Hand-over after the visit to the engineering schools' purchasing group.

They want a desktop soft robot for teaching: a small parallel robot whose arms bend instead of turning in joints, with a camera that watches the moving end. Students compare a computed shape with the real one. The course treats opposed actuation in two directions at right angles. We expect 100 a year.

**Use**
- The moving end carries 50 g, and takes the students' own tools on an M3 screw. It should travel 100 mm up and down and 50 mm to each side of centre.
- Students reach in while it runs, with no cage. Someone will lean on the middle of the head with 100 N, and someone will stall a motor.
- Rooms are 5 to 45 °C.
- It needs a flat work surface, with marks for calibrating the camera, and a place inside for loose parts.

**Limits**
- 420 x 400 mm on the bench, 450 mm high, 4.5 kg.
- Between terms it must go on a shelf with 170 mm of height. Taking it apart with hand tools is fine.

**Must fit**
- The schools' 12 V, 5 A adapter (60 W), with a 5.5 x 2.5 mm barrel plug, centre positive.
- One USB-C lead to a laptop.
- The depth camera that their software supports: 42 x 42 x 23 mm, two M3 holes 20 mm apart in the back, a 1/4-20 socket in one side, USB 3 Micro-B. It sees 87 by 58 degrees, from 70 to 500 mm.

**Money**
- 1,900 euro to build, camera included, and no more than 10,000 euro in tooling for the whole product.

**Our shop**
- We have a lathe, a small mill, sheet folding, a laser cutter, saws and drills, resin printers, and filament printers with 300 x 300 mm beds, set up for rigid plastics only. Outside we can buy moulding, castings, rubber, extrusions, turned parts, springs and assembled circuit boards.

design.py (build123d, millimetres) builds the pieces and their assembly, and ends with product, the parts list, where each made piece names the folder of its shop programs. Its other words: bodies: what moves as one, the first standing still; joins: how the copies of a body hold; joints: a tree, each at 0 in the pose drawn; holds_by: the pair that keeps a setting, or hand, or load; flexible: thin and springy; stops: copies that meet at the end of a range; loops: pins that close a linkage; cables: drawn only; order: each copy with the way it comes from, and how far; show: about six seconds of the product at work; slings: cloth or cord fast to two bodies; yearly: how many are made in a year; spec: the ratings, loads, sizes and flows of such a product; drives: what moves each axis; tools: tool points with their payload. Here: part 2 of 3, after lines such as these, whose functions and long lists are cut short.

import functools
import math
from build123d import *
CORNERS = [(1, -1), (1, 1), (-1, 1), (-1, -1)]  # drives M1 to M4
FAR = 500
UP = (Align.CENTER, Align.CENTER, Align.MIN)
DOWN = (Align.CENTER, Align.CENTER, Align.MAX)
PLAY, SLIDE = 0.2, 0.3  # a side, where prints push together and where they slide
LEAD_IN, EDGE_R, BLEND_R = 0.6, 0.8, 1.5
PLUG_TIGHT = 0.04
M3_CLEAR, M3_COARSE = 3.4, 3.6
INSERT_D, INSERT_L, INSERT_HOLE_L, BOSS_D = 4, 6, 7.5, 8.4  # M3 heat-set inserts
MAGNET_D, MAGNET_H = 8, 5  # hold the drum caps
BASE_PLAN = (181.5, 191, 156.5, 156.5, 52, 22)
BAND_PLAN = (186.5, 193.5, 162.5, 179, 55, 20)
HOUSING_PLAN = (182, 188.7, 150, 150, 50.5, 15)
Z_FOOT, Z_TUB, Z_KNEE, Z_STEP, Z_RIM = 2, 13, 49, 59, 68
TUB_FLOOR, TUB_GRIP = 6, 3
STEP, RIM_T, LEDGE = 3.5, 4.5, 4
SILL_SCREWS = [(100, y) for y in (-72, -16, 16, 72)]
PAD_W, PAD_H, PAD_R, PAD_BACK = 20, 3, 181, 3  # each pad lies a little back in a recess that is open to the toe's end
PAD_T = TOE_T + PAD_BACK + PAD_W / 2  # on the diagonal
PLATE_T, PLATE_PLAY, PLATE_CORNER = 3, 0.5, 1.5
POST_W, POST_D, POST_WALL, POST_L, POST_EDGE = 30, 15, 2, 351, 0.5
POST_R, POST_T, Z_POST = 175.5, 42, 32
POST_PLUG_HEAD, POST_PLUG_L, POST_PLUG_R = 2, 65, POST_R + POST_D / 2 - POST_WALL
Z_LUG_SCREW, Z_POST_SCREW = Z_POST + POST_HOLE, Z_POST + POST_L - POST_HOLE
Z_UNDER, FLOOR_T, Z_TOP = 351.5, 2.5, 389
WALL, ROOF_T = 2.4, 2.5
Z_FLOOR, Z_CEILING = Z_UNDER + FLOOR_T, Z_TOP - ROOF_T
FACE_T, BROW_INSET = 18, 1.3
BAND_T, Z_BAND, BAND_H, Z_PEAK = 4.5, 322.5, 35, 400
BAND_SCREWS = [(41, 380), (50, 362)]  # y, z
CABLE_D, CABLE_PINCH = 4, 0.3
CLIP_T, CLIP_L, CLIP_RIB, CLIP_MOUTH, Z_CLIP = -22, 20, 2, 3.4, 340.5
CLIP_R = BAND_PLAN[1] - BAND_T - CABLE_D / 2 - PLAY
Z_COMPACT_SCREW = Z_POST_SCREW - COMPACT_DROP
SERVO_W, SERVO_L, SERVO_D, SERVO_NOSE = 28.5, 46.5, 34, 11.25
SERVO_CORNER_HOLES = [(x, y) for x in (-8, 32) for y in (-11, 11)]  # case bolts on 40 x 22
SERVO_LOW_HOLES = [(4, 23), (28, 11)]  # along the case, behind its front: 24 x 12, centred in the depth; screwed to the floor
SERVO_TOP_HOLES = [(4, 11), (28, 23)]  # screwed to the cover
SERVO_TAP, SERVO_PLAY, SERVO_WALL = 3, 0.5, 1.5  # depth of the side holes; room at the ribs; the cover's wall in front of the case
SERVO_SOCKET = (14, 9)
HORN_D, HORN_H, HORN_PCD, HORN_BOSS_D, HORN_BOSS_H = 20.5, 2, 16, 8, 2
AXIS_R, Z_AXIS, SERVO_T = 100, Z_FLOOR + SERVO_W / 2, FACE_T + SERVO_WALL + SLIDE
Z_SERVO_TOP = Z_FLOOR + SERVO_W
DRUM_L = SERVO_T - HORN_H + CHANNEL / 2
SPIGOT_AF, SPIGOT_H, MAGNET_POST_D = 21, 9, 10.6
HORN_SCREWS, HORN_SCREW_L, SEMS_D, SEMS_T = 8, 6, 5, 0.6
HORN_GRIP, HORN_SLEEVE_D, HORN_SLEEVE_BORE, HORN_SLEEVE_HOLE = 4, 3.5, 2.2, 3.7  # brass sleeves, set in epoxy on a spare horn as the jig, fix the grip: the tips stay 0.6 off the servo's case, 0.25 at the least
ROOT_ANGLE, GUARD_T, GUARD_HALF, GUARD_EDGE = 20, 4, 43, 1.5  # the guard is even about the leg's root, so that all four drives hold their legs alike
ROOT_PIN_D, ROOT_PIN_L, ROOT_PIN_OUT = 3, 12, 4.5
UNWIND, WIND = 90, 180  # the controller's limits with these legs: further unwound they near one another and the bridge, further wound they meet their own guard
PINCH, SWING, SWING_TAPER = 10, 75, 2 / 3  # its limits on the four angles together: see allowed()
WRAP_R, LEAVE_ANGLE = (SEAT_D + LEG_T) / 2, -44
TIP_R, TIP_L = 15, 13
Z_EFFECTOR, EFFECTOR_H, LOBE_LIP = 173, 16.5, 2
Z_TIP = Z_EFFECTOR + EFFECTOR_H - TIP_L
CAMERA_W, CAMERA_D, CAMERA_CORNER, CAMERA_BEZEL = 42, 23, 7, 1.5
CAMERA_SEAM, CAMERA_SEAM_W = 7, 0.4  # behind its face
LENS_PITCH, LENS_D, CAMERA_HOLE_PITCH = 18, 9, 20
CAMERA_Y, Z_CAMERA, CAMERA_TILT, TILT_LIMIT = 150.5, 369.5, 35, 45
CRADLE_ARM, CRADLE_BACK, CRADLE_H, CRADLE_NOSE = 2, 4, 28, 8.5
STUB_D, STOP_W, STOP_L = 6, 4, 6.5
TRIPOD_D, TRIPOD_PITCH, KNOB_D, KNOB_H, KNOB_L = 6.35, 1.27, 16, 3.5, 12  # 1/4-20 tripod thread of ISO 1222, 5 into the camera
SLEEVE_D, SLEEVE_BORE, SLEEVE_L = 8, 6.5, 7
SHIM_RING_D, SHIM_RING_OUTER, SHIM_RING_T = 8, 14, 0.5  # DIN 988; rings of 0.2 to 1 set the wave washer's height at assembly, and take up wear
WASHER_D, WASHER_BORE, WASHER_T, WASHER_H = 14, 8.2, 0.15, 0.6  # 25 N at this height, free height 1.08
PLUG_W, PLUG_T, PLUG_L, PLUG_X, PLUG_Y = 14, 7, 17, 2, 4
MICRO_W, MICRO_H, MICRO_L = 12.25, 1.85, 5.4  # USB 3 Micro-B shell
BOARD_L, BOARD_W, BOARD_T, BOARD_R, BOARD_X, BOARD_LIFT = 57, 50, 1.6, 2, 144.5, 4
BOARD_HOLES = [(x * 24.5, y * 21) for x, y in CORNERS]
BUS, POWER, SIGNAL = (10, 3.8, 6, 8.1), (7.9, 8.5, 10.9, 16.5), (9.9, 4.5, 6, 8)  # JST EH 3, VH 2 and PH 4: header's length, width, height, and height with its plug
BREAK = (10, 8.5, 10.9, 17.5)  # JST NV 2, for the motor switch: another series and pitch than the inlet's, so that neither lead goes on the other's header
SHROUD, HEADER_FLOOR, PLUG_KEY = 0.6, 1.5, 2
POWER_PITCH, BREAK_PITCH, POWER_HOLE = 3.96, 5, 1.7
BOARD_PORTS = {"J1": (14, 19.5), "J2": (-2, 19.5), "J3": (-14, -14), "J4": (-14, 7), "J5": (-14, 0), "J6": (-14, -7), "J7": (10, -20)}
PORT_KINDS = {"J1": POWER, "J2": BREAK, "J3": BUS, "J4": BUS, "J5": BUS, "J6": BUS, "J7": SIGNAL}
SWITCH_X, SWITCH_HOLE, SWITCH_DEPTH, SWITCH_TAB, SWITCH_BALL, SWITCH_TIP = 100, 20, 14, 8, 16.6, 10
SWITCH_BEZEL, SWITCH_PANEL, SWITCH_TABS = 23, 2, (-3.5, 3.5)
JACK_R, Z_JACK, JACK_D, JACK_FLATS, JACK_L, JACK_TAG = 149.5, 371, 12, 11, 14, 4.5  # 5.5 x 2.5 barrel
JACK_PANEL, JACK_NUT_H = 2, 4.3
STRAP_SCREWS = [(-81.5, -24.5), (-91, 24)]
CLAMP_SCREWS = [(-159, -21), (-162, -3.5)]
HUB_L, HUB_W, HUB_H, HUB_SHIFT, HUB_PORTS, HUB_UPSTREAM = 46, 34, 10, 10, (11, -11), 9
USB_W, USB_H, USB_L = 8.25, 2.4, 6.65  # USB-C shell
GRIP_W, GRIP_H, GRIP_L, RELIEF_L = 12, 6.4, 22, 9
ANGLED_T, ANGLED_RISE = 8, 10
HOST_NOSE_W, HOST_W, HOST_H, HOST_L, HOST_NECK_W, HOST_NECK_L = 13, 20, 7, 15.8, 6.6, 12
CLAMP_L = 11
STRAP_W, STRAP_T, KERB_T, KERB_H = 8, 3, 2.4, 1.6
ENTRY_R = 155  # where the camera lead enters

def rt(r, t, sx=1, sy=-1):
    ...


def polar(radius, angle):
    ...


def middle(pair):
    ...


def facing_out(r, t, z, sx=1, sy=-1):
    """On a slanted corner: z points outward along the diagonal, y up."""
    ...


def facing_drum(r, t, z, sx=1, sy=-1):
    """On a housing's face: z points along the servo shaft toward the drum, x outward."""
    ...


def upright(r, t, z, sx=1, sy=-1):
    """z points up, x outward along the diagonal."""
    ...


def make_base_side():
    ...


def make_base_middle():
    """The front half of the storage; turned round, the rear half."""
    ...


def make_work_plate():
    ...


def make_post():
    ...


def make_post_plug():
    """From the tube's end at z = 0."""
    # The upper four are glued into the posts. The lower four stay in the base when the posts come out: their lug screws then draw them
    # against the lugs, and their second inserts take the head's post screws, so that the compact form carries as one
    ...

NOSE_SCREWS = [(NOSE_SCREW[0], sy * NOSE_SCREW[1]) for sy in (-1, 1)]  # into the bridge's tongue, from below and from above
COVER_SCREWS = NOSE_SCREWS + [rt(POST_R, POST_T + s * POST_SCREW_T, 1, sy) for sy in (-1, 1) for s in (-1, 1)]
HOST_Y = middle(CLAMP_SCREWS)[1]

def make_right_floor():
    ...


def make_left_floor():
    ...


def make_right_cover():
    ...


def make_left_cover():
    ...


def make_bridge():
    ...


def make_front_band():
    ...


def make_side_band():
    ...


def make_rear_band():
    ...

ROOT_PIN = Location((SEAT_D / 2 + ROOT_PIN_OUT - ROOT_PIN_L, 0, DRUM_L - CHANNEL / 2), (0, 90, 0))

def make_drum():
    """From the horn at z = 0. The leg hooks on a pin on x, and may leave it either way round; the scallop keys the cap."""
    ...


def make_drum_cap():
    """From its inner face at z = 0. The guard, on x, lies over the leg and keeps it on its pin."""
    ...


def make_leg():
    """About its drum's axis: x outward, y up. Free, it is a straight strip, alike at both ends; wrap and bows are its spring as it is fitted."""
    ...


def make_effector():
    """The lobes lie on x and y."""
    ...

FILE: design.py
def make_camera_cradle():
    """About the camera's middle: it looks along -y. The wave washer draws camera and left arm against the left cheek; the play is on the right."""
    back, left, right = CAMERA_D / 2, -CAMERA_W / 2, CAMERA_W / 2 + SLIDE
    with BuildPart() as part:
        with Locations(((left + right) / 2, back + CRADLE_BACK / 2, 0)):
            Box(right - left + 2 * CRADLE_ARM, CRADLE_BACK, CRADLE_H)
        for sx, x in ((-1, left), (1, right)):
            with BuildSketch(Plane.YZ.offset(x)):
                Circle(CRADLE_NOSE)
                nose = polar(CRADLE_NOSE, 115)
                Polygon((nose[0], -nose[1]), (back, -CRADLE_H / 2), (back, CRADLE_H / 2), nose, align=None)
            extrude(amount=sx * CRADLE_ARM)
        with BuildSketch(Plane.YZ.offset(right)):  # slides on to the stub; its flanks meet the tongue at both ends of the tilt
            Circle(STUB_D / 2 + PLAY)
            apex = -STOP_W / 2 / math.sin(math.radians(TILT_LIMIT))
            flank = polar(STOP_L + STOP_W + 0.5, TILT_LIMIT)
            Polygon((apex, 0), (apex + flank[0], -flank[1]), (CAMERA_D, -flank[1]), (CAMERA_D, flank[1]), (apex + flank[0], flank[1]), align=None)
        extrude(amount=CRADLE_ARM, mode=Mode.SUBTRACT)
        with Locations(Location((left, 0, 0), (0, -90, 0))):
            Cylinder(SLEEVE_D / 2 + PLAY, CRADLE_ARM, align=UP, mode=Mode.SUBTRACT)
        with Locations(*[Location((0, back, s * CAMERA_HOLE_PITCH / 2), (-90, 0, 0)) for s in (-1, 1)]):
            Cylinder(M3_CLEAR / 2, CRADLE_BACK, align=UP, mode=Mode.SUBTRACT)
    return part.part


def make_hub_strap():
    """A saddle over the hub, with an insert in each foot."""
    span = math.dist(*STRAP_SCREWS)
    with BuildPart() as part:
        with BuildSketch():
            SlotCenterToCenter(span, STRAP_W, rotation=90)
        extrude(amount=HUB_H + STRAP_T)
        Box(FAR, HUB_W + 2 * PLAY, HUB_H, align=UP, mode=Mode.SUBTRACT)
        with GridLocations(0, span, 1, 2):
            Cylinder(INSERT_D / 2, INSERT_HOLE_L, align=UP, mode=Mode.SUBTRACT)
    return part.part


def make_socket_clamp():
    """Lies over the host socket's neck and takes the push of the plug; the cover's wall takes the pull."""
    x, y = middle(CLAMP_SCREWS)
    with BuildPart() as part:
        with BuildSketch():
            RectangleRounded(CLAMP_L, CLAMP_SCREWS[1][1] - CLAMP_SCREWS[0][1] + BOSS_D, 1)
        extrude(amount=HOST_H + STRAP_T)
        Box(CLAMP_L, HOST_NECK_W + 2 * SLIDE, HOST_H, align=UP, mode=Mode.SUBTRACT)
        with Locations(*[(a - x, b - y) for a, b in CLAMP_SCREWS]):
            Cylinder(INSERT_D / 2, INSERT_HOLE_L, align=UP, mode=Mode.SUBTRACT)
    return part.part


def make_power_board():
    with BuildPart() as part:
        with BuildSketch():
            RectangleRounded(BOARD_L, BOARD_W, BOARD_R)
            with Locations(*BOARD_HOLES):
                Circle(3.2 / 2, mode=Mode.SUBTRACT)
            for name, pitch in (("J1", POWER_PITCH), ("J2", BREAK_PITCH)):
                with Locations(BOARD_PORTS[name]):
                    with GridLocations(pitch, 0, 2, 1):
                        Circle(POWER_HOLE / 2, mode=Mode.SUBTRACT)
        extrude(amount=BOARD_T)
    return part.part


# ---------------------------------------------------------------- bought parts

def plug_nose(kind, tight=0):
    """From the header's mouth at z = 0 downward, with the rib that keys it."""
    long, wide, high, _ = kind
    with BuildPart() as part:
        Box(long - 2 * SHROUD, wide - 2 * SHROUD + tight, high - HEADER_FLOOR, align=DOWN)
        with Locations((0, wide / 2 - SHROUD, 0)):
            Box(PLUG_KEY, 2 * SHROUD, high - HEADER_FLOOR, align=DOWN)
    return part.part


def crimp_plug(kind):
    long, wide, high, mated = kind
    with BuildPart() as part:
        add(plug_nose(kind, PLUG_TIGHT))
        Box(long - SHROUD, wide, mated - high, align=UP)
    return part.part


def header(kind):
    with BuildPart() as part:
        Box(*kind[:3], align=DOWN)
        add(plug_nose(kind), mode=Mode.SUBTRACT)
    return part.part


def make_servo_plug():
    return crimp_plug(BUS)


def make_power_plug():
    return crimp_plug(POWER)


def make_switch_plug():
    return crimp_plug(BREAK)


def make_signal_plug():
    return crimp_plug(SIGNAL)


def make_servo_socket():
    return header(BUS)


def make_power_socket():
    return header(POWER)


def make_switch_socket():
    return header(BREAK)


def make_signal_socket():
    return header(SIGNAL)


def make_servo_case():
    """From the front face at z = 0, the shaft on z and the case along x."""
    with BuildPart() as part:
        with Locations((SERVO_L / 2 - SERVO_NOSE, 0, 0)):
            Box(SERVO_L, SERVO_W, SERVO_D, align=DOWN)
        chamfer(part.edges().filter_by(Axis.Z), 2)
        Cylinder(HORN_BOSS_D / 2 + 0.05, 6, align=DOWN, mode=Mode.SUBTRACT)
        with Locations(*[Location((a, s * SERVO_W / 2, -b), (-s * 90, 0, 0)) for a, b in SERVO_LOW_HOLES + SERVO_TOP_HOLES for s in (-1, 1)]):
            Cylinder(2.5 / 2, SERVO_TAP, align=DOWN, mode=Mode.SUBTRACT)  # M2.5 on 24 x 12
        with Locations(*[(x, y, z) for x, y in SERVO_CORNER_HOLES for z in (0, -SERVO_D)]):
            Cylinder(1.9, 2, mode=Mode.SUBTRACT)  # case bolts
        with Locations(*[Pos(SERVO_SOCKET[0], s * SERVO_SOCKET[1], -SERVO_D) * OVER for s in (-1, 1)]):
            add(plug_nose(BUS), mode=Mode.SUBTRACT)  # bus sockets
    return part.part


def make_servo_horn():
    with BuildPart() as part:
        Cylinder(HORN_D / 2, HORN_H - 0.1, align=UP)
        with Locations((0, 0, HORN_H)):
            Cylinder(HORN_D / 2, 1, align=DOWN)
            with Locations((0, 0, HORN_BOSS_H)):
                Cylinder(HORN_BOSS_D / 2, HORN_BOSS_H + HORN_H + 5.9, align=DOWN)
            with PolarLocations(HORN_PCD / 2, 8):
                Cylinder(2 / 2, HORN_H, align=DOWN, mode=Mode.SUBTRACT)
        with BuildSketch():
            Circle(HORN_D)
            Circle(HORN_BOSS_D / 2, mode=Mode.SUBTRACT)
        extrude(amount=0.1, mode=Mode.SUBTRACT)
    return part.part


def camera_face(inset, y):
    with BuildSketch(Plane.XZ.offset(-y)) as sketch:
        RectangleRounded(CAMERA_W - 2 * inset, CAMERA_W - 2 * inset, CAMERA_CORNER - inset)
    return sketch.sketch


def make_camera_case():
    with BuildPart() as part:
        extrude(camera_face(0, CAMERA_D / 2), CAMERA_D)
        chamfer(part.edges().group_by(Axis.Y)[0], 0.7)
        extrude(camera_face(CAMERA_BEZEL, -CAMERA_D / 2), -1, mode=Mode.SUBTRACT)
        seam_y = CAMERA_SEAM - CAMERA_D / 2
        extrude(camera_face(-1, seam_y) - camera_face(CAMERA_SEAM_W, seam_y), CAMERA_SEAM_W, mode=Mode.SUBTRACT)
        with Locations(*[Location((0, CAMERA_D / 2, s * CAMERA_HOLE_PITCH / 2), (-90, 0, 0)) for s in (-1, 1)]):
            Cylinder(3 / 2, 5, align=DOWN, mode=Mode.SUBTRACT)  # two M3, 20 apart
        with Locations(Location((-CAMERA_W / 2, 0, 0), (0, -90, 0))):
            Cylinder(TRIPOD_D / 2, 6, align=DOWN, mode=Mode.SUBTRACT)  # 1/4-20 tripod socket
        with Locations((PLUG_X, PLUG_Y, -CAMERA_W / 2)):
            Box(MICRO_W, MICRO_H, MICRO_L, align=UP, mode=Mode.SUBTRACT)
    return part.part


def make_camera_window():
    with BuildPart() as part:
        extrude(camera_face(CAMERA_BEZEL, -CAMERA_D / 2), -1)
        with BuildSketch(Plane.XZ.offset(CAMERA_D / 2)):
            with GridLocations(0, LENS_PITCH, 1, 2):
                Circle(LENS_D / 2)
        extrude(amount=-1, mode=Mode.SUBTRACT)
    return part.part


def make_camera_lens():
    with BuildPart() as part:
        Cylinder(LENS_D / 2, 1, align=DOWN)
        Cone(LENS_D / 4, LENS_D / 2 - 1, 0.7, align=DOWN, mode=Mode.SUBTRACT)
        Cylinder(LENS_D / 6, 0.7, align=DOWN)
    return part.part


def make_camera_plug():
    """Angled, from the socket's mouth at z = 0."""
    with BuildPart() as part:
        Box(PLUG_W, PLUG_T, PLUG_L, align=DOWN)
        fillet(part.edges().filter_by(Axis.Z), 1)
        Box(MICRO_W, MICRO_H + PLUG_TIGHT, MICRO_L, align=UP)
        with Locations(Location((0, 0, PLUG_T / 2 + 1 - PLUG_L), (0, 90, 0))):
            Cylinder(PLUG_T / 2 - 0.3, PLUG_W + 4, align=UP)
    return part.part


def make_camera_screw():
    with BuildPart() as part:
        with BuildSketch():
            Circle(KNOB_D / 2)
            with PolarLocations(KNOB_D / 2 + 0.2, 24):
                Circle(0.55, mode=Mode.SUBTRACT)
        extrude(amount=KNOB_H)
        Cylinder(TRIPOD_D / 2, KNOB_L, align=DOWN)
    return part.part


def make_camera_sleeve():
    with BuildPart() as part:
        Cylinder(SLEEVE_D / 2, SLEEVE_L, align=DOWN)
        chamfer(part.edges().filter_by(GeomType.CIRCLE), 0.15)
        Cylinder(SLEEVE_BORE / 2, SLEEVE_L, align=DOWN, mode=Mode.SUBTRACT)
    return part.part


def make_shim_ring_ring():
    with BuildPart() as ring:
        with BuildSketch():
            Circle(SHIM_RING_OUTER / 2)
            Circle(SHIM_RING_D / 2 + 0.03, mode=Mode.SUBTRACT)  # the hole runs a little over the shaft
        extrude(amount=SHIM_RING_T)
    return ring.part


def make_usb_hub():
    """Its two ports are at the -x end, the socket for the host at the other."""
    with BuildPart() as part:
        Box(HUB_L, HUB_W, HUB_H, align=UP)
        fillet(part.edges().filter_by(Axis.Z), 3)
        with Locations(*HUB_SOCKETS):
            Box(USB_H, USB_W, USB_L, align=UP, mode=Mode.SUBTRACT)
    return part.part


def make_hub_plug():
    with BuildPart() as part:
        Box(GRIP_H, GRIP_W, GRIP_L - RELIEF_L, align=DOWN)
        fillet(part.edges().filter_by(Axis.Z), 2)
        with Locations((0, 0, -GRIP_L)):
            Cone(CABLE_D / 2 + 0.4, CABLE_D / 2 + 1.1, RELIEF_L, align=UP)  # strain relief
        Box(USB_H + PLUG_TIGHT, USB_W, USB_L, align=UP)
    return part.part


def make_host_plug():
    """Angled: its lead leaves along x."""
    with BuildPart() as part:
        Box(GRIP_H, GRIP_W, ANGLED_T, align=DOWN)
        fillet(part.edges().filter_by(Axis.X), 1)
        with Locations(Location((0, 0, -ANGLED_T / 2), (0, 90, 0))):
            Cone(ANGLED_T / 2 - 0.4, CABLE_D / 2 + 0.4, ANGLED_RISE, align=UP)  # strain relief
        Box(USB_H + PLUG_TIGHT, USB_W, USB_L, align=UP)
    return part.part


def make_host_socket():
    """Its mouth at x = 0."""
    with BuildPart() as part:
        for start, end, wide in ((0, WALL + PLAY, HOST_NOSE_W), (WALL + PLAY, HOST_L, HOST_W), (HOST_L, HOST_L + HOST_NECK_L, HOST_NECK_W)):
            with Locations(((start + end) / 2, 0, 0)):
                Box(end - start, wide, HOST_H, align=UP)
        with BuildSketch(Plane.YZ):
            with Locations((0, HOST_H / 2)):
                SlotOverall(USB_W + 0.1, USB_H + 0.1)  # USB-C
        extrude(amount=USB_L, mode=Mode.SUBTRACT)
    return part.part


def make_inlet_body():
    with BuildPart() as part:
        Cylinder(JACK_D / 2, JACK_L, align=DOWN)
        Box(JACK_D, JACK_FLATS, 2 * JACK_L, mode=Mode.INTERSECT)
        Cylinder(13.8 / 2, 2, align=UP)
        chamfer(part.edges().group_by(Axis.Z)[-1], 0.5)
        with Locations((0, 0, 2)):
            Cylinder(6.3 / 2, 10, align=DOWN, mode=Mode.SUBTRACT)
    return part.part


def make_inlet_contacts():
    with BuildPart() as part:
        with Locations((0, 0, -8)):
            Cylinder(2.45 / 2, 9, align=UP)
        with Locations(*[(0, y, -JACK_L) for y in (-4, 0, 4)]):
            Box(2.2, 0.4, JACK_TAG, align=DOWN)
    return part.part


def make_inlet_nut():
    with BuildPart() as part:
        with BuildSketch(Plane.XY.offset(-JACK_PANEL)):
            RegularPolygon(14 / 2, 6, major_radius=False, rotation=30)
            Circle(JACK_D / 2 + 0.02, mode=Mode.SUBTRACT)
        extrude(amount=-JACK_NUT_H)
    return part.part


def make_switch_body():
    r = SWITCH_HOLE / 2 - 0.15
    with BuildPart() as part:
        Cylinder(SWITCH_BEZEL / 2, 2, align=UP)
        fillet(part.edges().group_by(Axis.Z)[-1], 1)
        Cylinder(r, SWITCH_DEPTH, align=DOWN)
        with BuildSketch(Plane.XZ):
            Polygon((r - 1, -0.8), (r - 1, 1 - SWITCH_DEPTH), (r - 0.2, 1 - SWITCH_DEPTH), (r + 0.9, -2.9), (r + 0.15, -0.8), align=None)
            mirror(about=Plane.YZ)
        extrude(amount=2.5, both=True)  # sprung wings: their slope grips the hole's back edge
        Sphere(SWITCH_BALL / 2 + 0.2, mode=Mode.SUBTRACT)
        with Locations(*[(0, y, -SWITCH_DEPTH) for y in SWITCH_TABS]):
            Box(4.8, 0.8, SWITCH_TAB, align=DOWN)
    return part.part


def make_switch_rocker():
    r = SWITCH_BALL / 2
    with BuildPart() as part:
        with Locations(Rotation(SWITCH_TIP, 0, 0)):
            Sphere(r)
            with Locations((0, 0, -r / 2)):
                Box(2 * r, 2 * r, r, align=DOWN, mode=Mode.SUBTRACT)
            for side, align in ((1, Align.MIN), (-1, Align.MAX)):
                with Locations(Location((0, 0, 1.8), (side * SWITCH_TIP, 0, 0))):
                    Box(3 * r, 3 * r, 2 * r, align=(Align.CENTER, align, Align.MIN), mode=Mode.SUBTRACT)
    return part.part


def make_foot_pad():
    with BuildPart() as part:
        Box(PAD_W, PAD_W, PAD_H, align=DOWN)
        fillet(part.edges().filter_by(Axis.Z), EDGE_R)
    return part.part


def make_insert():
    with BuildPart() as part:
        Cylinder(INSERT_D / 2, INSERT_L, align=DOWN)
        Cylinder(3 / 2, INSERT_L, align=DOWN, mode=Mode.SUBTRACT)
    return part.part


def make_wave_washer():
    wave = (WASHER_H - WASHER_T) / 2
    rims = [Edge.make_spline([(*polar(d / 2, a), wave + polar(wave, 3 * a)[0]) for a in range(0, 360, 10)], periodic=True) for d in (WASHER_BORE, WASHER_D)]
    with BuildPart() as part:
        extrude(Face.make_surface_from_curves(*rims), amount=WASHER_T, dir=(0, 0, 1))
    return part.part


def make_magnet():
    with BuildPart() as part:
        Cylinder(MAGNET_D / 2, MAGNET_H, align=UP)
        chamfer(part.edges().filter_by(GeomType.CIRCLE), 0.2)
    return part.part


def make_nut():
    with BuildPart() as part:
        with BuildSketch():
            RegularPolygon(5.5 / 2, 6, major_radius=False)
            Circle(3 / 2, mode=Mode.SUBTRACT)
        extrude(amount=2.4)
    return part.part


def screw(d, length, head, key):
    """head: its outline, from the shank out and round to the top."""
    top = head[-1][1]
    with BuildPart() as part:
        with BuildSketch(Plane.XZ):
            with BuildLine():
                Polyline(head[-1], (0, top), (0, -length), (0.4 * d, -length), (d / 2, 0.1 * d - length), *head[:3])
                if len(head) > 3:
                    RadiusArc(head[2], head[3], -d)
            make_face()
        revolve(axis=Axis.Z)
        with BuildSketch(Plane.XY.offset(top)):
            RegularPolygon(key / 2, 6, major_radius=False)
        extrude(amount=-0.35 * d, mode=Mode.SUBTRACT)
    return part.part


BUTTON_HEAD = [(1.5, 0), (2.85, 0), (2.85, 0.25), (1.2, 1.65)]


def make_short_screw():
    return screw(3, 8, BUTTON_HEAD, 2)


def make_middle_screw():
    return screw(3, 12, BUTTON_HEAD, 2)


def make_long_screw():
    return screw(3, 16, BUTTON_HEAD, 2)


def make_servo_screw():
    return screw(2.5, 5, [(1.25, -1.55), (1.7, -1.1), (2.8, 0)], 1.5)


def make_horn_screw():
    """With its captive washer."""
    with BuildPart() as part:
        with Locations((0, 0, SEMS_T)):
            add(screw(2, HORN_SCREW_L, [(1, 0), (1.9, 0), (1.9, 2)], 1.5))
        Cylinder(SEMS_D / 2, SEMS_T, align=UP)
    return part.part


def make_horn_sleeve():
    with BuildPart() as part:
        Cylinder(HORN_SLEEVE_D / 2, HORN_GRIP, align=UP)
        chamfer(part.edges().filter_by(GeomType.CIRCLE), 0.1)
        Cylinder(HORN_SLEEVE_BORE / 2, HORN_GRIP, align=UP, mode=Mode.SUBTRACT)
    return part.part


def make_root_pin():
    with BuildPart() as part:
        Cylinder(ROOT_PIN_D / 2, ROOT_PIN_L, align=UP)
        chamfer(part.edges().filter_by(GeomType.CIRCLE), 0.3)
    return part.part


# ---------------------------------------------------------------- places

TURNED, OVER = Rot(0, 0, 180), Rot(180, 0, 0)
SIDES = [Location(), TURNED]  # right, left
POSTS = [upright(POST_R, POST_T, Z_POST, *c).location for c in CORNERS]
POST_PLUGS = POSTS + [p * Pos(0, 0, POST_L) * OVER for p in POSTS]
SERVOS = [facing_drum(AXIS_R, SERVO_T, Z_AXIS, *c).location for c in CORNERS]
HANDS = [-sx * sy for sx, sy in CORNERS]  # 1 where winding is anticlockwise, seen from the cap
PORTS = {name: Pos(BOARD_X + x, y, Z_FLOOR + BOARD_LIFT + BOARD_T + PORT_KINDS[name][2]) for name, (x, y) in BOARD_PORTS.items()}  # their mouths
BUS_PORTS = [PORTS[name] for name in PORTS if PORT_KINDS[name] == BUS]
SERVO_PLUGS = [p * Pos(SERVO_SOCKET[0], h * SERVO_SOCKET[1], -SERVO_D) * OVER for p, h in zip(SERVOS, HANDS)]  # in the upper socket

HORNS = [p * Rot(0, 0, h * ROOT_ANGLE) for p, h in zip(SERVOS, HANDS)]
DRUMS = [p * Pos(0, 0, HORN_H) for p in HORNS]
CAPS = [p * Pos(0, 0, DRUM_L) for p in DRUMS]
HORN_HOLES = [p * at for p in DRUMS for at in PolarLocations(HORN_PCD / 2, HORN_SCREWS)]
LEGS = [upright(AXIS_R, 0, Z_AXIS, *c).location * Rot(90, 0, 0) for c in CORNERS]
CAMERA = Location((-SLIDE, CAMERA_Y, Z_CAMERA), (CAMERA_TILT, 0, 0))
CAMERA_KNOB = CAMERA * Location((-CAMERA_W / 2 - SLEEVE_L, 0, 0), (0, -90, 0))
CAMERA_PLUG = CAMERA * Pos(PLUG_X, PLUG_Y, -CAMERA_W / 2)
BOARD = Pos(BOARD_X, 0, Z_FLOOR + BOARD_LIFT)
STRAP = Location((*middle(STRAP_SCREWS), Z_FLOOR), (0, 0, Vector(0, 1).get_angle(Vector(STRAP_SCREWS[1]) - Vector(STRAP_SCREWS[0]))))
CLAMP = Pos(*middle(CLAMP_SCREWS), Z_FLOOR)
HUB = STRAP * Pos(-HUB_SHIFT, 0, 0)
HUB_SOCKETS = [Location((-HUB_L / 2, y, HUB_H / 2), (0, 90, 0)) for y in HUB_PORTS] + [Location((HUB_L / 2, HUB_UPSTREAM, HUB_H / 2), (0, -90, 0))]
*HUB_PLUGS, HOST_PLUG = [HUB * p for p in HUB_SOCKETS]
HOST = Pos(-HOUSING_PLAN[0], HOST_Y, Z_FLOOR)
INLET = facing_drum(JACK_R, FACE_T, Z_JACK, 1, 1).location
SWITCH = Pos(SWITCH_X, 0, Z_TOP)

# Screwed joints: the mouth of each insert, with z pointing out of it, and the thickness that the screw clamps
INSERT_JOINTS = {
    "Base": ([s * Pos(x, y, Z_TUB) for s in SIDES for x, y in SILL_SCREWS], TUB_GRIP),
    "Cover": ([s * Pos(x, y, Z_FLOOR) * OVER for s in SIDES for x, y in COVER_SCREWS], FLOOR_T),
    "Band": ([s * Plane.YZ.offset(HOUSING_PLAN[0]).location * Pos(sy * y, z) for s in SIDES for sy in (-1, 1) for y, z in BAND_SCREWS], BAND_T),
    "Bridge": ([s * Pos(x, y, Z_CEILING) for s in SIDES for x, y in NOSE_SCREWS], ROOF_T),
    "Strap": ([Pos(x, y, Z_FLOOR) * OVER for x, y in STRAP_SCREWS + CLAMP_SCREWS], FLOOR_T),
    "Lug": ([facing_out(POST_PLUG_R, POST_T, Z_LUG_SCREW, *c).location for c in CORNERS], BASE_PLAN[1] - STEP - POST_PLUG_R),
    "Post": ([facing_out(POST_PLUG_R, POST_T, Z_POST_SCREW, *c).location for c in CORNERS], BAND_PLAN[1] - POST_PLUG_R),
}
SPARE_INSERTS = [facing_out(POST_PLUG_R, POST_T, Z_COMPACT_SCREW, *c).location for c in CORNERS] + [Pos(0, 0, Z_EFFECTOR) * OVER]  # for the compact form, and for a tool
INSERT_PLACES = [p for places, _ in INSERT_JOINTS.values() for p in places] + SPARE_INSERTS
SERVO_SCREWS = ([upright(AXIS_R + a, SERVO_T + b, Z_UNDER, *c).location * OVER for c in CORNERS for a, b in SERVO_LOW_HOLES]
                + [upright(AXIS_R + a, SERVO_T + b, Z_SERVO_TOP + FLOOR_T, *c).location for c in CORNERS for a, b in SERVO_TOP_HOLES])


def screws(joint):
    places, clamped = INSERT_JOINTS[joint]
    return [p * Pos(0, 0, clamped) for p in places]


if __name__ == "__main__":
    base_side, base_middle, post, side_band, pad = make_base_side(), make_base_middle(), make_post(), make_side_band(), make_foot_pad()
    servo_case, horn, drum, cap, leg, magnet = make_servo_case(), make_servo_horn(), make_drum(), make_drum_cap(), make_leg(), make_magnet()
    insert, short_screw, long_screw, servo_screw, horn_screw = make_insert(), make_short_screw(), make_long_screw(), make_servo_screw(), make_horn_screw()
    middle_screw, nut, post_plug, lens, hub_plug, servo_plug = make_middle_screw(), make_nut(), make_post_plug(), make_camera_lens(), make_hub_plug(), make_servo_plug()
    servo_socket, horn_sleeve, root_pin = make_servo_socket(), make_horn_sleeve(), make_root_pin()
    assembly = Compound(children=[
        *[s * base_side for s in SIDES],  # Base side
        *[s * base_middle for s in SIDES],  # Base middle
        *[upright(PAD_R, PAD_T, PAD_H, *c).location * pad for c in CORNERS],  # Foot pad
        Pos(0, 0, Z_RIM - PLATE_T) * make_work_plate(),  # Work plate-1
        *[p * post for p in POSTS],  # Post
        *[p * post_plug for p in POST_PLUGS],  # Post plug
        Location() * make_right_floor(),  # Right floor-1
        TURNED * make_left_floor(),  # Left floor-1
        Location() * make_right_cover(),  # Right cover-1
        TURNED * make_left_cover(),  # Left cover-1
        Location() * make_bridge(),  # Bridge-1
        *[s * side_band for s in SIDES],  # Side band
        Location() * make_front_band(),  # Front band-1
        Location() * make_rear_band(),  # Rear band-1
        *[p * servo_case for p in SERVOS],  # Servo case
        *[p * horn for p in HORNS],  # Servo horn
        *[p * servo_plug for p in SERVO_PLUGS + BUS_PORTS],  # Servo plug
        *[p * drum for p in DRUMS],  # Drum
        *[p * horn_sleeve for p in HORN_HOLES],  # Horn sleeve
        *[p * ROOT_PIN * root_pin for p in DRUMS],  # Root pin
        *[p * cap for p in CAPS],  # Drum cap
        *[p * Pos(0, 0, DRUM_L - SPIGOT_H - PLAY - MAGNET_H) * magnet for p in DRUMS],  # Drum magnet
        *[p * Pos(0, 0, -SPIGOT_H - PLAY) * magnet for p in CAPS],  # Cap magnet
        *[p * leg for p in LEGS],  # Leg
        Location((0, 0, Z_EFFECTOR), (0, 0, 45)) * make_effector(),  # Effector-1
        CAMERA * make_camera_cradle(),  # Camera cradle-1
        CAMERA * make_camera_case(),  # Depth camera-1
        CAMERA * make_camera_window(),  # Camera window-1
        *[CAMERA * Location((0, -CAMERA_D / 2, s * LENS_PITCH / 2), (90, 0, 0)) * lens for s in (-1, 1)],  # Camera lens
        CAMERA_PLUG * make_camera_plug(),  # Camera plug-1
        CAMERA_KNOB * make_camera_sleeve(),  # Camera sleeve-1
        CAMERA_KNOB * Pos(0, 0, -WASHER_H - SHIM_RING_T) * make_shim_ring_ring(),  # Shim ring-1
        CAMERA_KNOB * Pos(0, 0, -WASHER_H) * make_wave_washer(),  # Wave washer-1
        CAMERA_KNOB * make_camera_screw(),  # Camera screw-1
        BOARD * make_power_board(),  # Power board-1
        *[p * servo_socket for p in BUS_PORTS],  # Servo socket
        PORTS["J1"] * make_power_socket(),  # Power socket-1
        PORTS["J1"] * make_power_plug(),  # Power plug-1
        PORTS["J2"] * make_switch_socket(),  # Switch socket-1
        PORTS["J2"] * make_switch_plug(),  # Switch plug-1
        PORTS["J7"] * make_signal_socket(),  # Signal socket-1
        PORTS["J7"] * make_signal_plug(),  # Signal plug-1
        INLET * make_inlet_body(),  # Inlet body-1
        INLET * make_inlet_contacts(),  # Inlet contacts-1
        INLET * Pos(0, 0, JACK_PANEL - WALL) * make_inlet_nut(),  # Inlet nut-1
        SWITCH * make_switch_body(),  # Switch body-1
        SWITCH * make_switch_rocker(),  # Switch rocker-1
        HUB * make_usb_hub(),  # USB hub-1
        *[p * hub_plug for p in HUB_PLUGS],  # Hub plug
        STRAP * make_hub_strap(),  # Hub strap-1
        HOST_PLUG * make_host_plug(),  # Host plug-1
        HOST * make_host_socket(),  # Host socket-1
        CLAMP * make_socket_clamp(),  # Socket clamp-1
        *[p * insert for p in INSERT_PLACES],  # Insert
        *[p * short_screw for p in screws("Base")],  # Base screw
        *[p * short_screw for p in screws("Cover")],  # Cover screw
        *[p * short_screw for p in screws("Band")],  # Band screw
        *[p * short_screw for p in screws("Bridge")],  # Bridge screw
        *[p * short_screw for p in screws("Strap")],  # Strap screw
        *[p * middle_screw for p in screws("Lug")],  # Lug screw
        *[p * long_screw for p in screws("Post")],  # Post screw
        *[CAMERA * Location((0, CAMERA_D / 2 + CRADLE_BACK, s * CAMERA_HOLE_PITCH / 2), (-90, 0, 0)) * short_screw for s in (-1, 1)],  # Cradle screw
        *[Pos(BOARD_X + x, y, Z_UNDER) * OVER * middle_screw for x, y in BOARD_HOLES],  # Board screw
        *[BOARD * Pos(x, y, BOARD_T) * nut for x, y in BOARD_HOLES],  # Board nut
        *[p * servo_screw for p in SERVO_SCREWS],  # Servo screw
        *[p * Pos(0, 0, HORN_GRIP) * horn_screw for p in HORN_HOLES],  # Horn screw
    ])


# ---------------------------------------------------------------- product

def copies(name, first, last=None):
    return [f"{name}-{k}" for k in range(first, (last or first) + 1)]


def point(place, *xyz):
    return [round(v, 3) for v in (place * Pos(*xyz)).position]


def way(place, *xyz):
    return [round(v, 6) for v in (place * Pos(*xyz)).position - place.position]


def put(names, towards=None, travel=30):
    return {"put": names, **({"from": towards, "travel": travel} if towards else {})}


def each(name, places, first=1, travel=20):
    """Screws and inserts, each along its own axis."""
    return [put([f"{name}-{first + k}"], way(p, 0, 0, 1), travel) for k, p in enumerate(places)]


def lead(d, finish, *corners, on_camera=0):
    """Straight from corner to corner, with bends of three diameters' radius. So many of its first points turn with the camera."""
    spots = [Vector(*p) for p in corners]
    ways = [(b - a).normalized() for a, b in zip(spots, spots[1:])]
    route = [(spots[0], ways[0])]
    for spot, before, after in zip(spots[1:], ways, ways[1:]):
        setback = 3 * d * math.tan(math.radians(before.get_angle(after)) / 2)
        route += [(spot - before * setback, before), (spot + after * setback, after)]
    route.append((spots[-1], ways[-1]))
    return {"d": d, "finish": finish, "through": [["camera" if k < on_camera else "frame", [round(v, 2) for v in p], [round(v, 3) for v in w]] for k, (p, w) in enumerate(route)]}


def port(name, z, along=0):
    """From the back of a plug on the board straight up to z."""
    x, y, top = point(PORTS[name], along, 0, PORT_KINDS[name][3] - PORT_KINDS[name][2])
    return [(x, y, top), (x, y, z)]


def ending(place, depth, straight):
    """A straight run into the back of a plug that is so deep."""
    return [point(place, 0, 0, -depth - out) for out in (straight, 0)]


def servo_end(k, straight):
    return ending(SERVO_PLUGS[k] * OVER, BUS[3] - BUS[2], straight)


def thread(d, pitch, start, end, male=False):
    return {"male": male, "d": d, "pitch": pitch, "from": list(start), "to": list(end)}


def printed(folder, finish, material="PLA"):
    return {"folder": folder, "material": material, "finish": finish}


WHITE, BLUE = "#e9e7e1 plastic", "#2c5c9e plastic"
SERVO = "bus servo 12 V 2.3 A, 3.0 N m, 77 rpm, coreless motor, 212.6:1 metal gearbox, 4096-count absolute magnetic encoder (XM430-W210)"
DEPTH_CAMERA = "stereo depth camera, 70 to 500 mm, USB 3, 5 V 1.6 W (D405)"
DC_SOCKET = "DC barrel socket, panel 5.5 x 2.5, M12, 24 V 5 A"
ROCKER = "round rocker switch, hole 20, on-off, 10 A 250 V"
SHORT, MIDDLE, LONG = ({"bought": f"ISO7380 M3x{length}", "finish": "stainless steel"} for length in (8, 12, 16))
WIRE_D, BUS_D = 1.8, 3.2
Z_BUS, Z_HIGH, Z_LOW = 377.5, 383, 369  # the leads cross one another on three levels
Z_ENTRY = Z_FLOOR + (CABLE_D - CABLE_PINCH) / 2
DRIVES = range(4)
X, Z = [1, 0, 0], [0, 0, 1]
MINUS_X, MINUS_Z = [-1, 0, 0], [0, 0, -1]

INSERT_HOSTS = (["Base side-1"] * 4 + ["Base side-2"] * 4 + ["Bridge-1"] * 2 + ["Right cover-1"] * 4 + ["Bridge-1"] * 2 + ["Left cover-1"] * 4 + ["Right cover-1"] * 4 + ["Left cover-1"] * 4
                + ["Bridge-1"] * 4 + ["Hub strap-1"] * 2 + ["Socket clamp-1"] * 2 + copies("Post plug", 1, 8) + copies("Post plug", 1, 4) + ["Effector-1"])
BOARD_PLUGS = [*zip(copies("Servo plug", 5, 8), copies("Servo socket", 1, 4)), *[(f"{kind} plug-1", f"{kind} socket-1") for kind in ("Power", "Switch", "Signal")]]


def with_inserts(host):
    return [put([host])] + [put([f"Insert-{k + 1}"], way(p, 0, 0, 1), 10) for k, (p, name) in enumerate(zip(INSERT_PLACES, INSERT_HOSTS)) if name == host]


def with_servos(floor, drives):
    return [put([floor])] + [step for k in drives for step in (
        put([f"Servo case-{k + 1}", f"Servo horn-{k + 1}"], Z),
        put(copies("Servo screw", 2 * k + 1, 2 * k + 2), MINUS_Z, 10),
        put([f"Servo plug-{k + 1}"], way(SERVOS[k], 0, 0, -1), 8))]


def on_horn(name, k):
    return copies(name, HORN_SCREWS * k + 1, HORN_SCREWS * (k + 1))


def leg_root(k):
    return point(LEGS[k], *polar(WRAP_R, LEAVE_ANGLE), 0)


def leg_tip(k):
    return point(LEGS[k], TIP_R - AXIS_R, Z_TIP + TIP_L / 2 - Z_AXIS, 0)


def allowed(m1, m2, m3, m4):
    """The controller's coupled limits. A straight move between two allowed poses is allowed all the way."""
    lift, swing, pinch = (m1 + m2 + m3 + m4) / 4, math.hypot(m1 - m3, m2 - m4) / 2, abs(m1 + m3 - m2 - m4) / 4
    return all(-UNWIND <= m <= WIND for m in (m1, m2, m3, m4)) and pinch <= PINCH and swing <= min(SWING, SWING_TAPER * (WIND - lift))


def pose(lift, swing=0, azimuth=0):
    """Drum angles that lift the effector and swing it toward an azimuth, counted from +x."""
    angles = [round(lift + swing * math.cos(math.radians(azimuth) - math.atan2(sy, sx)), 1) for sx, sy in CORNERS]
    assert allowed(*angles), "outside the controller's limits"
    return {f"M{k + 1}": angle for k, angle in enumerate(angles)}


product = {
    "name": "Soft parallel robot teaching platform",
    "yearly": 100,
    "pieces": {
        "Base side": printed("base_side", WHITE),
        "Base middle": printed("base_middle", WHITE),
        "Work plate": {"folder": "work_plate", "material": "acrylic", "finish": "#e6e9f0 plastic"},
        "Post": {"folder": "post", "material": "aluminium 6063-T6", "finish": "aluminium"},
        "Post plug": printed("post_plug", WHITE),
        "Right floor": printed("right_floor", WHITE, "PETG"),
        "Left floor": printed("left_floor", WHITE, "PETG"),
        "Right cover": printed("right_cover", WHITE, "PETG"),
        "Left cover": printed("left_cover", WHITE, "PETG"),
        "Bridge": printed("bridge", WHITE, "PETG"),
        "Side band": printed("side_band", BLUE),
        "Front band": printed("front_band", BLUE),
        "Rear band": printed("rear_band", BLUE, "PETG"),
        "Drum": printed("drum", WHITE, "PETG"),
        "Drum cap": printed("drum_cap", WHITE, "PETG"),
        "Leg": {"folder": "leg", "material": "TPU", "finish": "#2a7cc7 plastic"},
        "Effector": printed("effector", "#0b8548 plastic"),
        "Camera cradle": printed("camera_cradle", BLUE, "PETG"),  # the camera runs 18 K over the room, 63 C at the most: cradle and cheeks bear 70
        "Hub strap": printed("hub_strap", WHITE, "PETG"),
        "Socket clamp": printed("socket_clamp", WHITE),
        "Power board": {"folder": "power_board", "material": "FR4", "finish": "green plastic"},
        "Servo case": {"bought": SERVO, "material": "aluminium", "finish": "black plastic", "grams": 77,
                       "threads": [thread(2.5, 0.45, (a, s * SERVO_W / 2, -b), (a, s * (SERVO_W / 2 - SERVO_TAP), -b)) for a, b in SERVO_LOW_HOLES + SERVO_TOP_HOLES for s in (-1, 1)]},
        "Servo horn": {"bought": SERVO, "material": "aluminium", "finish": "dark grey paint", "grams": 5,
                       "threads": [thread(2, 0.4, (*polar(HORN_PCD / 2, a), HORN_H), (*polar(HORN_PCD / 2, a), 0.1)) for a in range(0, 360, 45)]},
        "Servo plug": {"bought": "three-pole crimp plug, pitch 2.5, keyed, 3 A (JST EHR-3)", "material": "PA6", "finish": "white plastic", "grams": 0.3},
        "Servo socket": {"bought": "three-pole shrouded header, pitch 2.5, keyed, 3 A (JST B3B-EH-A)", "material": "PA6", "finish": "white plastic", "grams": 0.3},
        "Power plug": {"bought": "two-pole crimp plug, pitch 3.96, keyed, 10 A (JST VHR-2N)", "material": "PA6", "finish": "white plastic", "grams": 1},
        "Power socket": {"bought": "two-pole header, pitch 3.96, keyed, 10 A (JST B2P-VH)", "material": "PA6", "finish": "white plastic", "grams": 0.6},
        "Switch plug": {"bought": "two-pole crimp plug, pitch 5, keyed, 10 A (JST NVR-02)", "material": "PA6", "finish": "white plastic", "grams": 1.2},
        "Switch socket": {"bought": "two-pole header, pitch 5, keyed, 10 A (JST B02P-NV)", "material": "PA6", "finish": "white plastic", "grams": 0.7},
        "Signal plug": {"bought": "four-pole crimp plug, pitch 2, keyed, 2 A (JST PHR-4)", "material": "PA6", "finish": "white plastic", "grams": 0.3},
        "Signal socket": {"bought": "four-pole shrouded header, pitch 2, keyed, 2 A (JST B4B-PH-K)", "material": "PA6", "finish": "white plastic", "grams": 0.3},
        "Depth camera": {"bought": DEPTH_CAMERA, "material": "aluminium", "finish": "aluminium", "grams": 56,
                         "threads": [thread(3, 0.5, (0, CAMERA_D / 2, z), (0, CAMERA_D / 2 - 5, z)) for z in (-CAMERA_HOLE_PITCH / 2, CAMERA_HOLE_PITCH / 2)]
                         + [thread(TRIPOD_D, TRIPOD_PITCH, (-CAMERA_W / 2, 0, 0), (6 - CAMERA_W / 2, 0, 0))]},
        "Camera window": {"bought": DEPTH_CAMERA, "material": "glass", "finish": "black plastic", "grams": 3},
        "Camera lens": {"bought": DEPTH_CAMERA, "material": "glass", "finish": "#3c4440 plastic", "grams": 0.5},
        "Camera plug": {"bought": "USB 3 Micro-B plug, angled, moulded on a 4 mm cable", "material": "PVC", "finish": "black plastic", "grams": 5},
        "Camera screw": {"bought": "knurled camera screw 1/4-20 x 12, head 16", "material": "stainless steel 304", "finish": "stainless steel", "grams": 8,
                         "threads": [thread(TRIPOD_D, TRIPOD_PITCH, (0, 0, 0), (0, 0, -KNOB_L), True)]},
        "Camera sleeve": {"bought": "round spacer for 1/4 inch screws, 8 x 6.5 x 7, plain", "material": "stainless steel 304", "finish": "stainless steel", "grams": 0.95},
        "Shim ring": {"bought": "shim ring 8 x 14 x 0.5, steel, DIN 988", "material": "steel strip, cold rolled", "finish": "steel", "grams": 0.407},
        "Wave washer": {"bought": "wave spring washer 8 x 14 x 0.15, for 8 mm shaft, 25 N", "material": "spring steel", "finish": "bright steel", "grams": 0.119, "flexible": True},
        "USB hub": {"bought": "USB 3 hub, two USB-C ports and a USB-C socket for the host, 5 V", "material": "ABS", "finish": "dark grey plastic", "grams": 20},
        "Hub plug": {"bought": "USB-C plug with 5k1 pull-down on CC, moulded grip 12 x 6.4 x 22, on a 4 mm cable, 3 A", "material": "PVC", "finish": "black plastic", "grams": 3},
        "Host socket": {"bought": "USB-C socket, moulded on a USB 3 extension lead of 4 mm, 3 A", "material": "PVC", "finish": "black plastic", "grams": 4},
        "Host plug": {"bought": "USB-C plug, angled, moulded on a USB 3 extension lead of 4 mm, 3 A", "material": "PVC", "finish": "black plastic", "grams": 2},
        "Inlet body": {"bought": DC_SOCKET, "material": "pa6, glass-filled", "finish": "black plastic", "grams": 2, "threads": [thread(JACK_D, 1, (0, 0, -JACK_L), (0, 0, 0), True)]},
        "Inlet contacts": {"bought": DC_SOCKET, "material": "brass, nickel-plated", "finish": "nickel", "grams": 0.55},
        "Inlet nut": {"bought": DC_SOCKET, "material": "brass, nickel-plated", "finish": "nickel", "grams": 2, "threads": [thread(JACK_D, 1, (0, 0, -JACK_PANEL - JACK_NUT_H), (0, 0, -JACK_PANEL))]},
        "Switch body": {"bought": ROCKER, "material": "pa6", "finish": "black plastic", "grams": 4.1},
        "Switch rocker": {"bought": ROCKER, "material": "pc", "finish": "black plastic", "grams": 1.6},
        "Foot pad": {"bought": "self-adhesive rubber foot, square, 20 x 20 x 3", "material": "rubber", "finish": "black rubber", "grams": 1.5},
        "Drum magnet": {"bought": "MAGNET 8x5"},
        "Cap magnet": {"bought": "MAGNET 8x5"},
        "Insert": {"bought": "INSERT M3x6"},
        **{f"{joint} screw": SHORT for joint in ("Base", "Cover", "Band", "Bridge", "Strap", "Cradle")},
        "Lug screw": MIDDLE,
        "Post screw": LONG,
        "Board screw": MIDDLE,
        "Board nut": {"bought": "ISO4032 M3"},
        "Servo screw": {"bought": "ISO10642 M2.5x5", "finish": "stainless steel"},
        "Root pin": {"bought": "ISO2338 3x12", "finish": "stainless steel"},
        "Horn sleeve": {"bought": "round spacer M2 x 4, bore 2.2, outside 3.5, brass, length +-0.05", "material": "brass", "finish": "brass", "grams": 0.2},
        "Horn screw": {"bought": "socket cap screw M2 x 6 with captive washer 5 x 0.6, ISO 10644, with nylon locking patch", "material": "steel", "finish": "blackened steel", "grams": 0.35,
                     "threads": [thread(2, 0.4, (0, 0, 0), (0, 0, SEMS_T - HORN_SCREW_L), True)]},
    },
    "bodies": {
        "frame": ["Base side-1"],
        **{f"drum {k + 1}": [f"{name}-{k + 1}" for name in ("Servo horn", "Drum", "Root pin", "Drum cap", "Drum magnet", "Cap magnet")] + on_horn("Horn sleeve", k) + on_horn("Horn screw", k) for k in DRIVES},
        **{f"leg {k + 1}": [f"Leg-{k + 1}"] for k in DRIVES},
        "effector": ["Effector-1", f"Insert-{len(INSERT_HOSTS)}"],
        "camera": ["Depth camera-1", "Camera window-1", "Camera plug-1", "Camera cradle-1", "Camera screw-1", "Camera sleeve-1", "Wave washer-1", *copies("Camera lens", 1, 2), *copies("Cradle screw", 1, 2)],
        "rocker": ["Switch rocker-1"],
    },
    "joins": [
        *[[f"Insert-{k + 1}", host, "press"] for k, host in enumerate(INSERT_HOSTS)],  # melted in, and held by their knurls
        *[[f"Post plug-{k + 4}", f"Post-{k}", "glue"] for k in range(1, 5)],
        *[[f"Foot pad-{k + 1}", f"Base side-{k // 2 + 1}", "glue"] for k in range(4)],
        *[["Work plate-1", name, "rests"] for name in copies("Base side", 1, 2) + copies("Base middle", 1, 2)],
        *[[end, side, "glue"] for end in ("Front band-1", "Rear band-1") for side in copies("Side band", 1, 2)],
        *[[f"{a}-{k + 1}", f"{b}-{k + 1}", how] for k in DRIVES for a, b, how in (("Root pin", "Drum", "glue"), ("Drum magnet", "Drum", "glue"), ("Cap magnet", "Drum cap", "glue"), ("Cap magnet", "Drum magnet", "magnet"))],
        *[[sleeve, f"Drum-{k + 1}", "glue"] for k in DRIVES for sleeve in on_horn("Horn sleeve", k)],
        *[[f"Leg-{k + 1}", "Effector-1", "snap"] for k in DRIVES],
        ["Switch body-1", "Right floor-1", "snap"],
        *[[socket, "Power board-1", "solder"] for _, socket in BOARD_PLUGS],
        # Plugs go in and out by hand, and hold by their sprung contacts
        *[[f"Servo plug-{k + 1}", f"Servo case-{k + 1}", "press"] for k in DRIVES],
        ["Camera plug-1", "Depth camera-1", "press"],
        *[[plug, "USB hub-1", "press"] for plug in copies("Hub plug", 1, 2) + ["Host plug-1"]],
        *[[plug, socket, "press"] for plug, socket in BOARD_PLUGS],
    ],
    # A leg is one sprung strip, fast to its drum and to the effector. As elastic rods, with all drums alike, the legs hold the effector's underside at 167, 155, 172, 224
    # and 271 at -90, -45, 0, 90 and 180 degrees. The four ranges are not free of one another: the controller takes only the poses of allowed(), in which
    # the means of the two opposite pairs differ by 20 degrees at most, and the swing is 75 at most and closes toward full lift. In all of these, empty or with the payload,
    # the legs keep 8 from one another, 15 from the bridge, 4 from the housings and 5 from their guards, ask 0.25 N m at most, and reach 60 sideways.
    "joints": [
        *[{"name": f"M{k + 1}", "type": "hinge", "on": "frame", "moves": f"drum {k + 1}", "at": point(LEGS[k], 0, 0, 0), "axis": way(LEGS[k], 0, 0, 1), "range": [-UNWIND, WIND]} for k in DRIVES],
        *[{"name": f"leg {k + 1} bend", "type": "ball", "on": f"drum {k + 1}", "moves": f"leg {k + 1}", "at": leg_root(k), "axis": way(LEGS[k], 0, 0, 1)} for k in DRIVES],
        {"name": "tip bend", "type": "ball", "on": "leg 1", "moves": "effector", "at": leg_tip(0), "axis": Z},
        {"name": "camera tilt", "type": "hinge", "on": "frame", "moves": "camera", "at": point(CAMERA, 0, 0, 0), "axis": MINUS_X,
         "range": [CAMERA_TILT - TILT_LIMIT, CAMERA_TILT + TILT_LIMIT], "holds_by": ["Camera cradle-1", "Rear band-1"]},  # the knob is tight on its sleeve and turns with the camera; the wave washer gives 65 N mm of drag at every tilt
        {"name": "motor switch", "type": "hinge", "on": "frame", "moves": "rocker", "at": point(SWITCH, 0, 0, 0), "axis": MINUS_X, "range": [0, 2 * SWITCH_TIP],
         "holds_by": ["Switch rocker-1", "Switch body-1"]},
    ],
    "loops": [{"between": ["effector", f"leg {k + 1}"], "type": "ball", "at": leg_tip(k), "axis": Z} for k in DRIVES[1:]],
    "slings": [[f"Leg-{k + 1}", f"drum {k + 1}", "effector"] for k in DRIVES],
    "stops": [{"joint": "camera tilt", "at": CAMERA_TILT + s * TILT_LIMIT, "between": ["Camera cradle-1", "Rear band-1"]} for s in (-1, 1)],
    # The peak is the servo's stall torque; a hard-bent leg asks about 0.25 N m. Under their grilles the servos then run 10 K over the room, and 24 K
    # at the rated torque: 69 C in a room of 45. They shut off at 70 C, which the PETG of housings and drums bears.
    "drives": [{"joint": f"M{k + 1}", "by": [f"Servo case-{k + 1}", f"Servo horn-{k + 1}"], "rated": 0.6, "peak": 3.0, "speed": 462, "brake": False} for k in DRIVES],
    "tools": [{"on": "Effector-1", "at": [0, 0, Z_EFFECTOR], "payload_kg": 0.05}],
    # 12 V, 5 A from the outside adapter: inlet, J1, 5 A fuse, J2, motor switch, an electronic limiter of 5 A (4.4 at the least), then for each servo a 2.5 A fuse,
    # a 3 A plug (J3 to J6) and one three-core lead (0 V, 12 V, data). Each servo has its own driver and encoder, and would take 2.3 A at stall.
    # The four motors share 4 A. Each servo is shipped in current-based position mode, with LIMIT_AMPS, 1 A or 1.2 N m, stored as its current limit, and is
    # given 0.1 s to reach full speed: all four may start, reverse or stall together, and the rail carries 4.16 A with their logic, so the limiter acts only on a fault.
    # One drive at a time may be set to its full 2.3 A, the peak of 3.0 N m, once the other three are set to 0.55 A, which is still twice what a leg asks.
    # The switch cuts all four; there is no brake and no stop button.
    # Inlet (J1, pitch 3.96), switch (J2, pitch 5), servos (2.5) and USB (2) each have a series of their own; only the four servo plugs, with one pin-out, fit one another's headers.
    # 3.3 V, 20 mA from the board's regulator, ahead of the switch: USB converter and half-duplex buffer, which the hub reaches at J7.
    # 5 V, 0.9 A from the host's USB: host socket and host plug (the two ends of one extension lead), hub, depth camera.
    # Neither J7 nor the camera has a CC pin: the pull-down in each hub plug makes the hub's port give its 5 V
    "cables": [
        *[lead(WIRE_D, finish, *port("J1", Z_HIGH, pin), (156 + pin, 45, Z_HIGH - 4 - tag), *ending(INLET * Pos(0, tag, 0), JACK_L + JACK_TAG - 1, 18))
          for finish, tag, pin in (("red rubber", 0, -2), ("black rubber", -4, 2))],  # centre pin, sleeve
        *[lead(WIRE_D, "red rubber", *port("J2", z, pin), (x, y, z), (x, y, Z_LOW), (x - 4, tab, Z_LOW), (SWITCH_X + 2, tab, Z_LOW))
          for pin, x, y, z, tab in zip((-BREAK_PITCH / 2, BREAK_PITCH / 2), (122, 118), (13, 16), (Z_HIGH, Z_HIGH + 2), SWITCH_TABS)],
        lead(BUS_D, "black rubber", *port("J3", Z_BUS), *servo_end(0, 8)),
        lead(BUS_D, "black rubber", *port("J4", Z_BUS), *servo_end(1, 8)),
        *[lead(BUS_D, "black rubber", *port(name, Z_BUS), (SWITCH_X + 2, s * 17, Z_BUS), (70, y, z), (-68, y, z), (-132, s * 9, Z_BUS - 2), *servo_end(k, 19))
          for name, s, y, z, k in (("J5", 1, 3.5, 375, 2), ("J6", -1, -3.5, 375, 3))],
        lead(CABLE_D, "black rubber", *port("J7", Z_HIGH), (SWITCH_X, -17, Z_HIGH), (70, -3.5, 381), (-68, -3.5, 381), (-100, -14, Z_HIGH + 0.5),
             point(HUB_PLUGS[1] * Pos(-24.5, 0, 0), 0, 0, -GRIP_L - 12.5), *ending(HUB_PLUGS[1], GRIP_L, 12.5)),
        lead(CABLE_D, "black rubber", *[point(HOST_PLUG, ANGLED_RISE + up, 0, -ANGLED_T / 2) for up in (0, 13)], (-128, -7, 382),
             *[point(HOST, HOST_L + HOST_NECK_L + out, 0, HOST_H / 2) for out in (10, 0)]),
        lead(CABLE_D, "black rubber", *[point(CAMERA_PLUG, PLUG_W + out, 0, PLUG_T / 2 + 1 - PLUG_L) for out in (4, 10)],
             (47, 149, 333), (88, 145, 331), (88, 170, 339), (50, 170.5, 335), (-7, 170.5, 332.5),  # the loop is the slack for the camera's tilt
             *[(*rt(CLIP_R, t, -1, 1), Z_CLIP) for t in (-56, -15)], *[(*rt(ENTRY_R, t, -1, 1), Z_ENTRY + rise) for t, rise in ((7, 0), (22, 0), (62, 3))],
             *ending(HUB_PLUGS[0], GRIP_L, 15.5), on_camera=3),
    ],
    "order": [
        *[{"group": f"base side {k}", "steps": with_inserts(f"Base side-{k}") + [put(copies("Foot pad", 2 * k - 1, 2 * k), MINUS_Z, 10)]} for k in (1, 2)],
        put(["@base side 1"]),
        put(["Base middle-1"], Z, 90),

        put(copies("Base screw", 1, 2), Z),
        put(["@base side 2"], MINUS_X, 80),
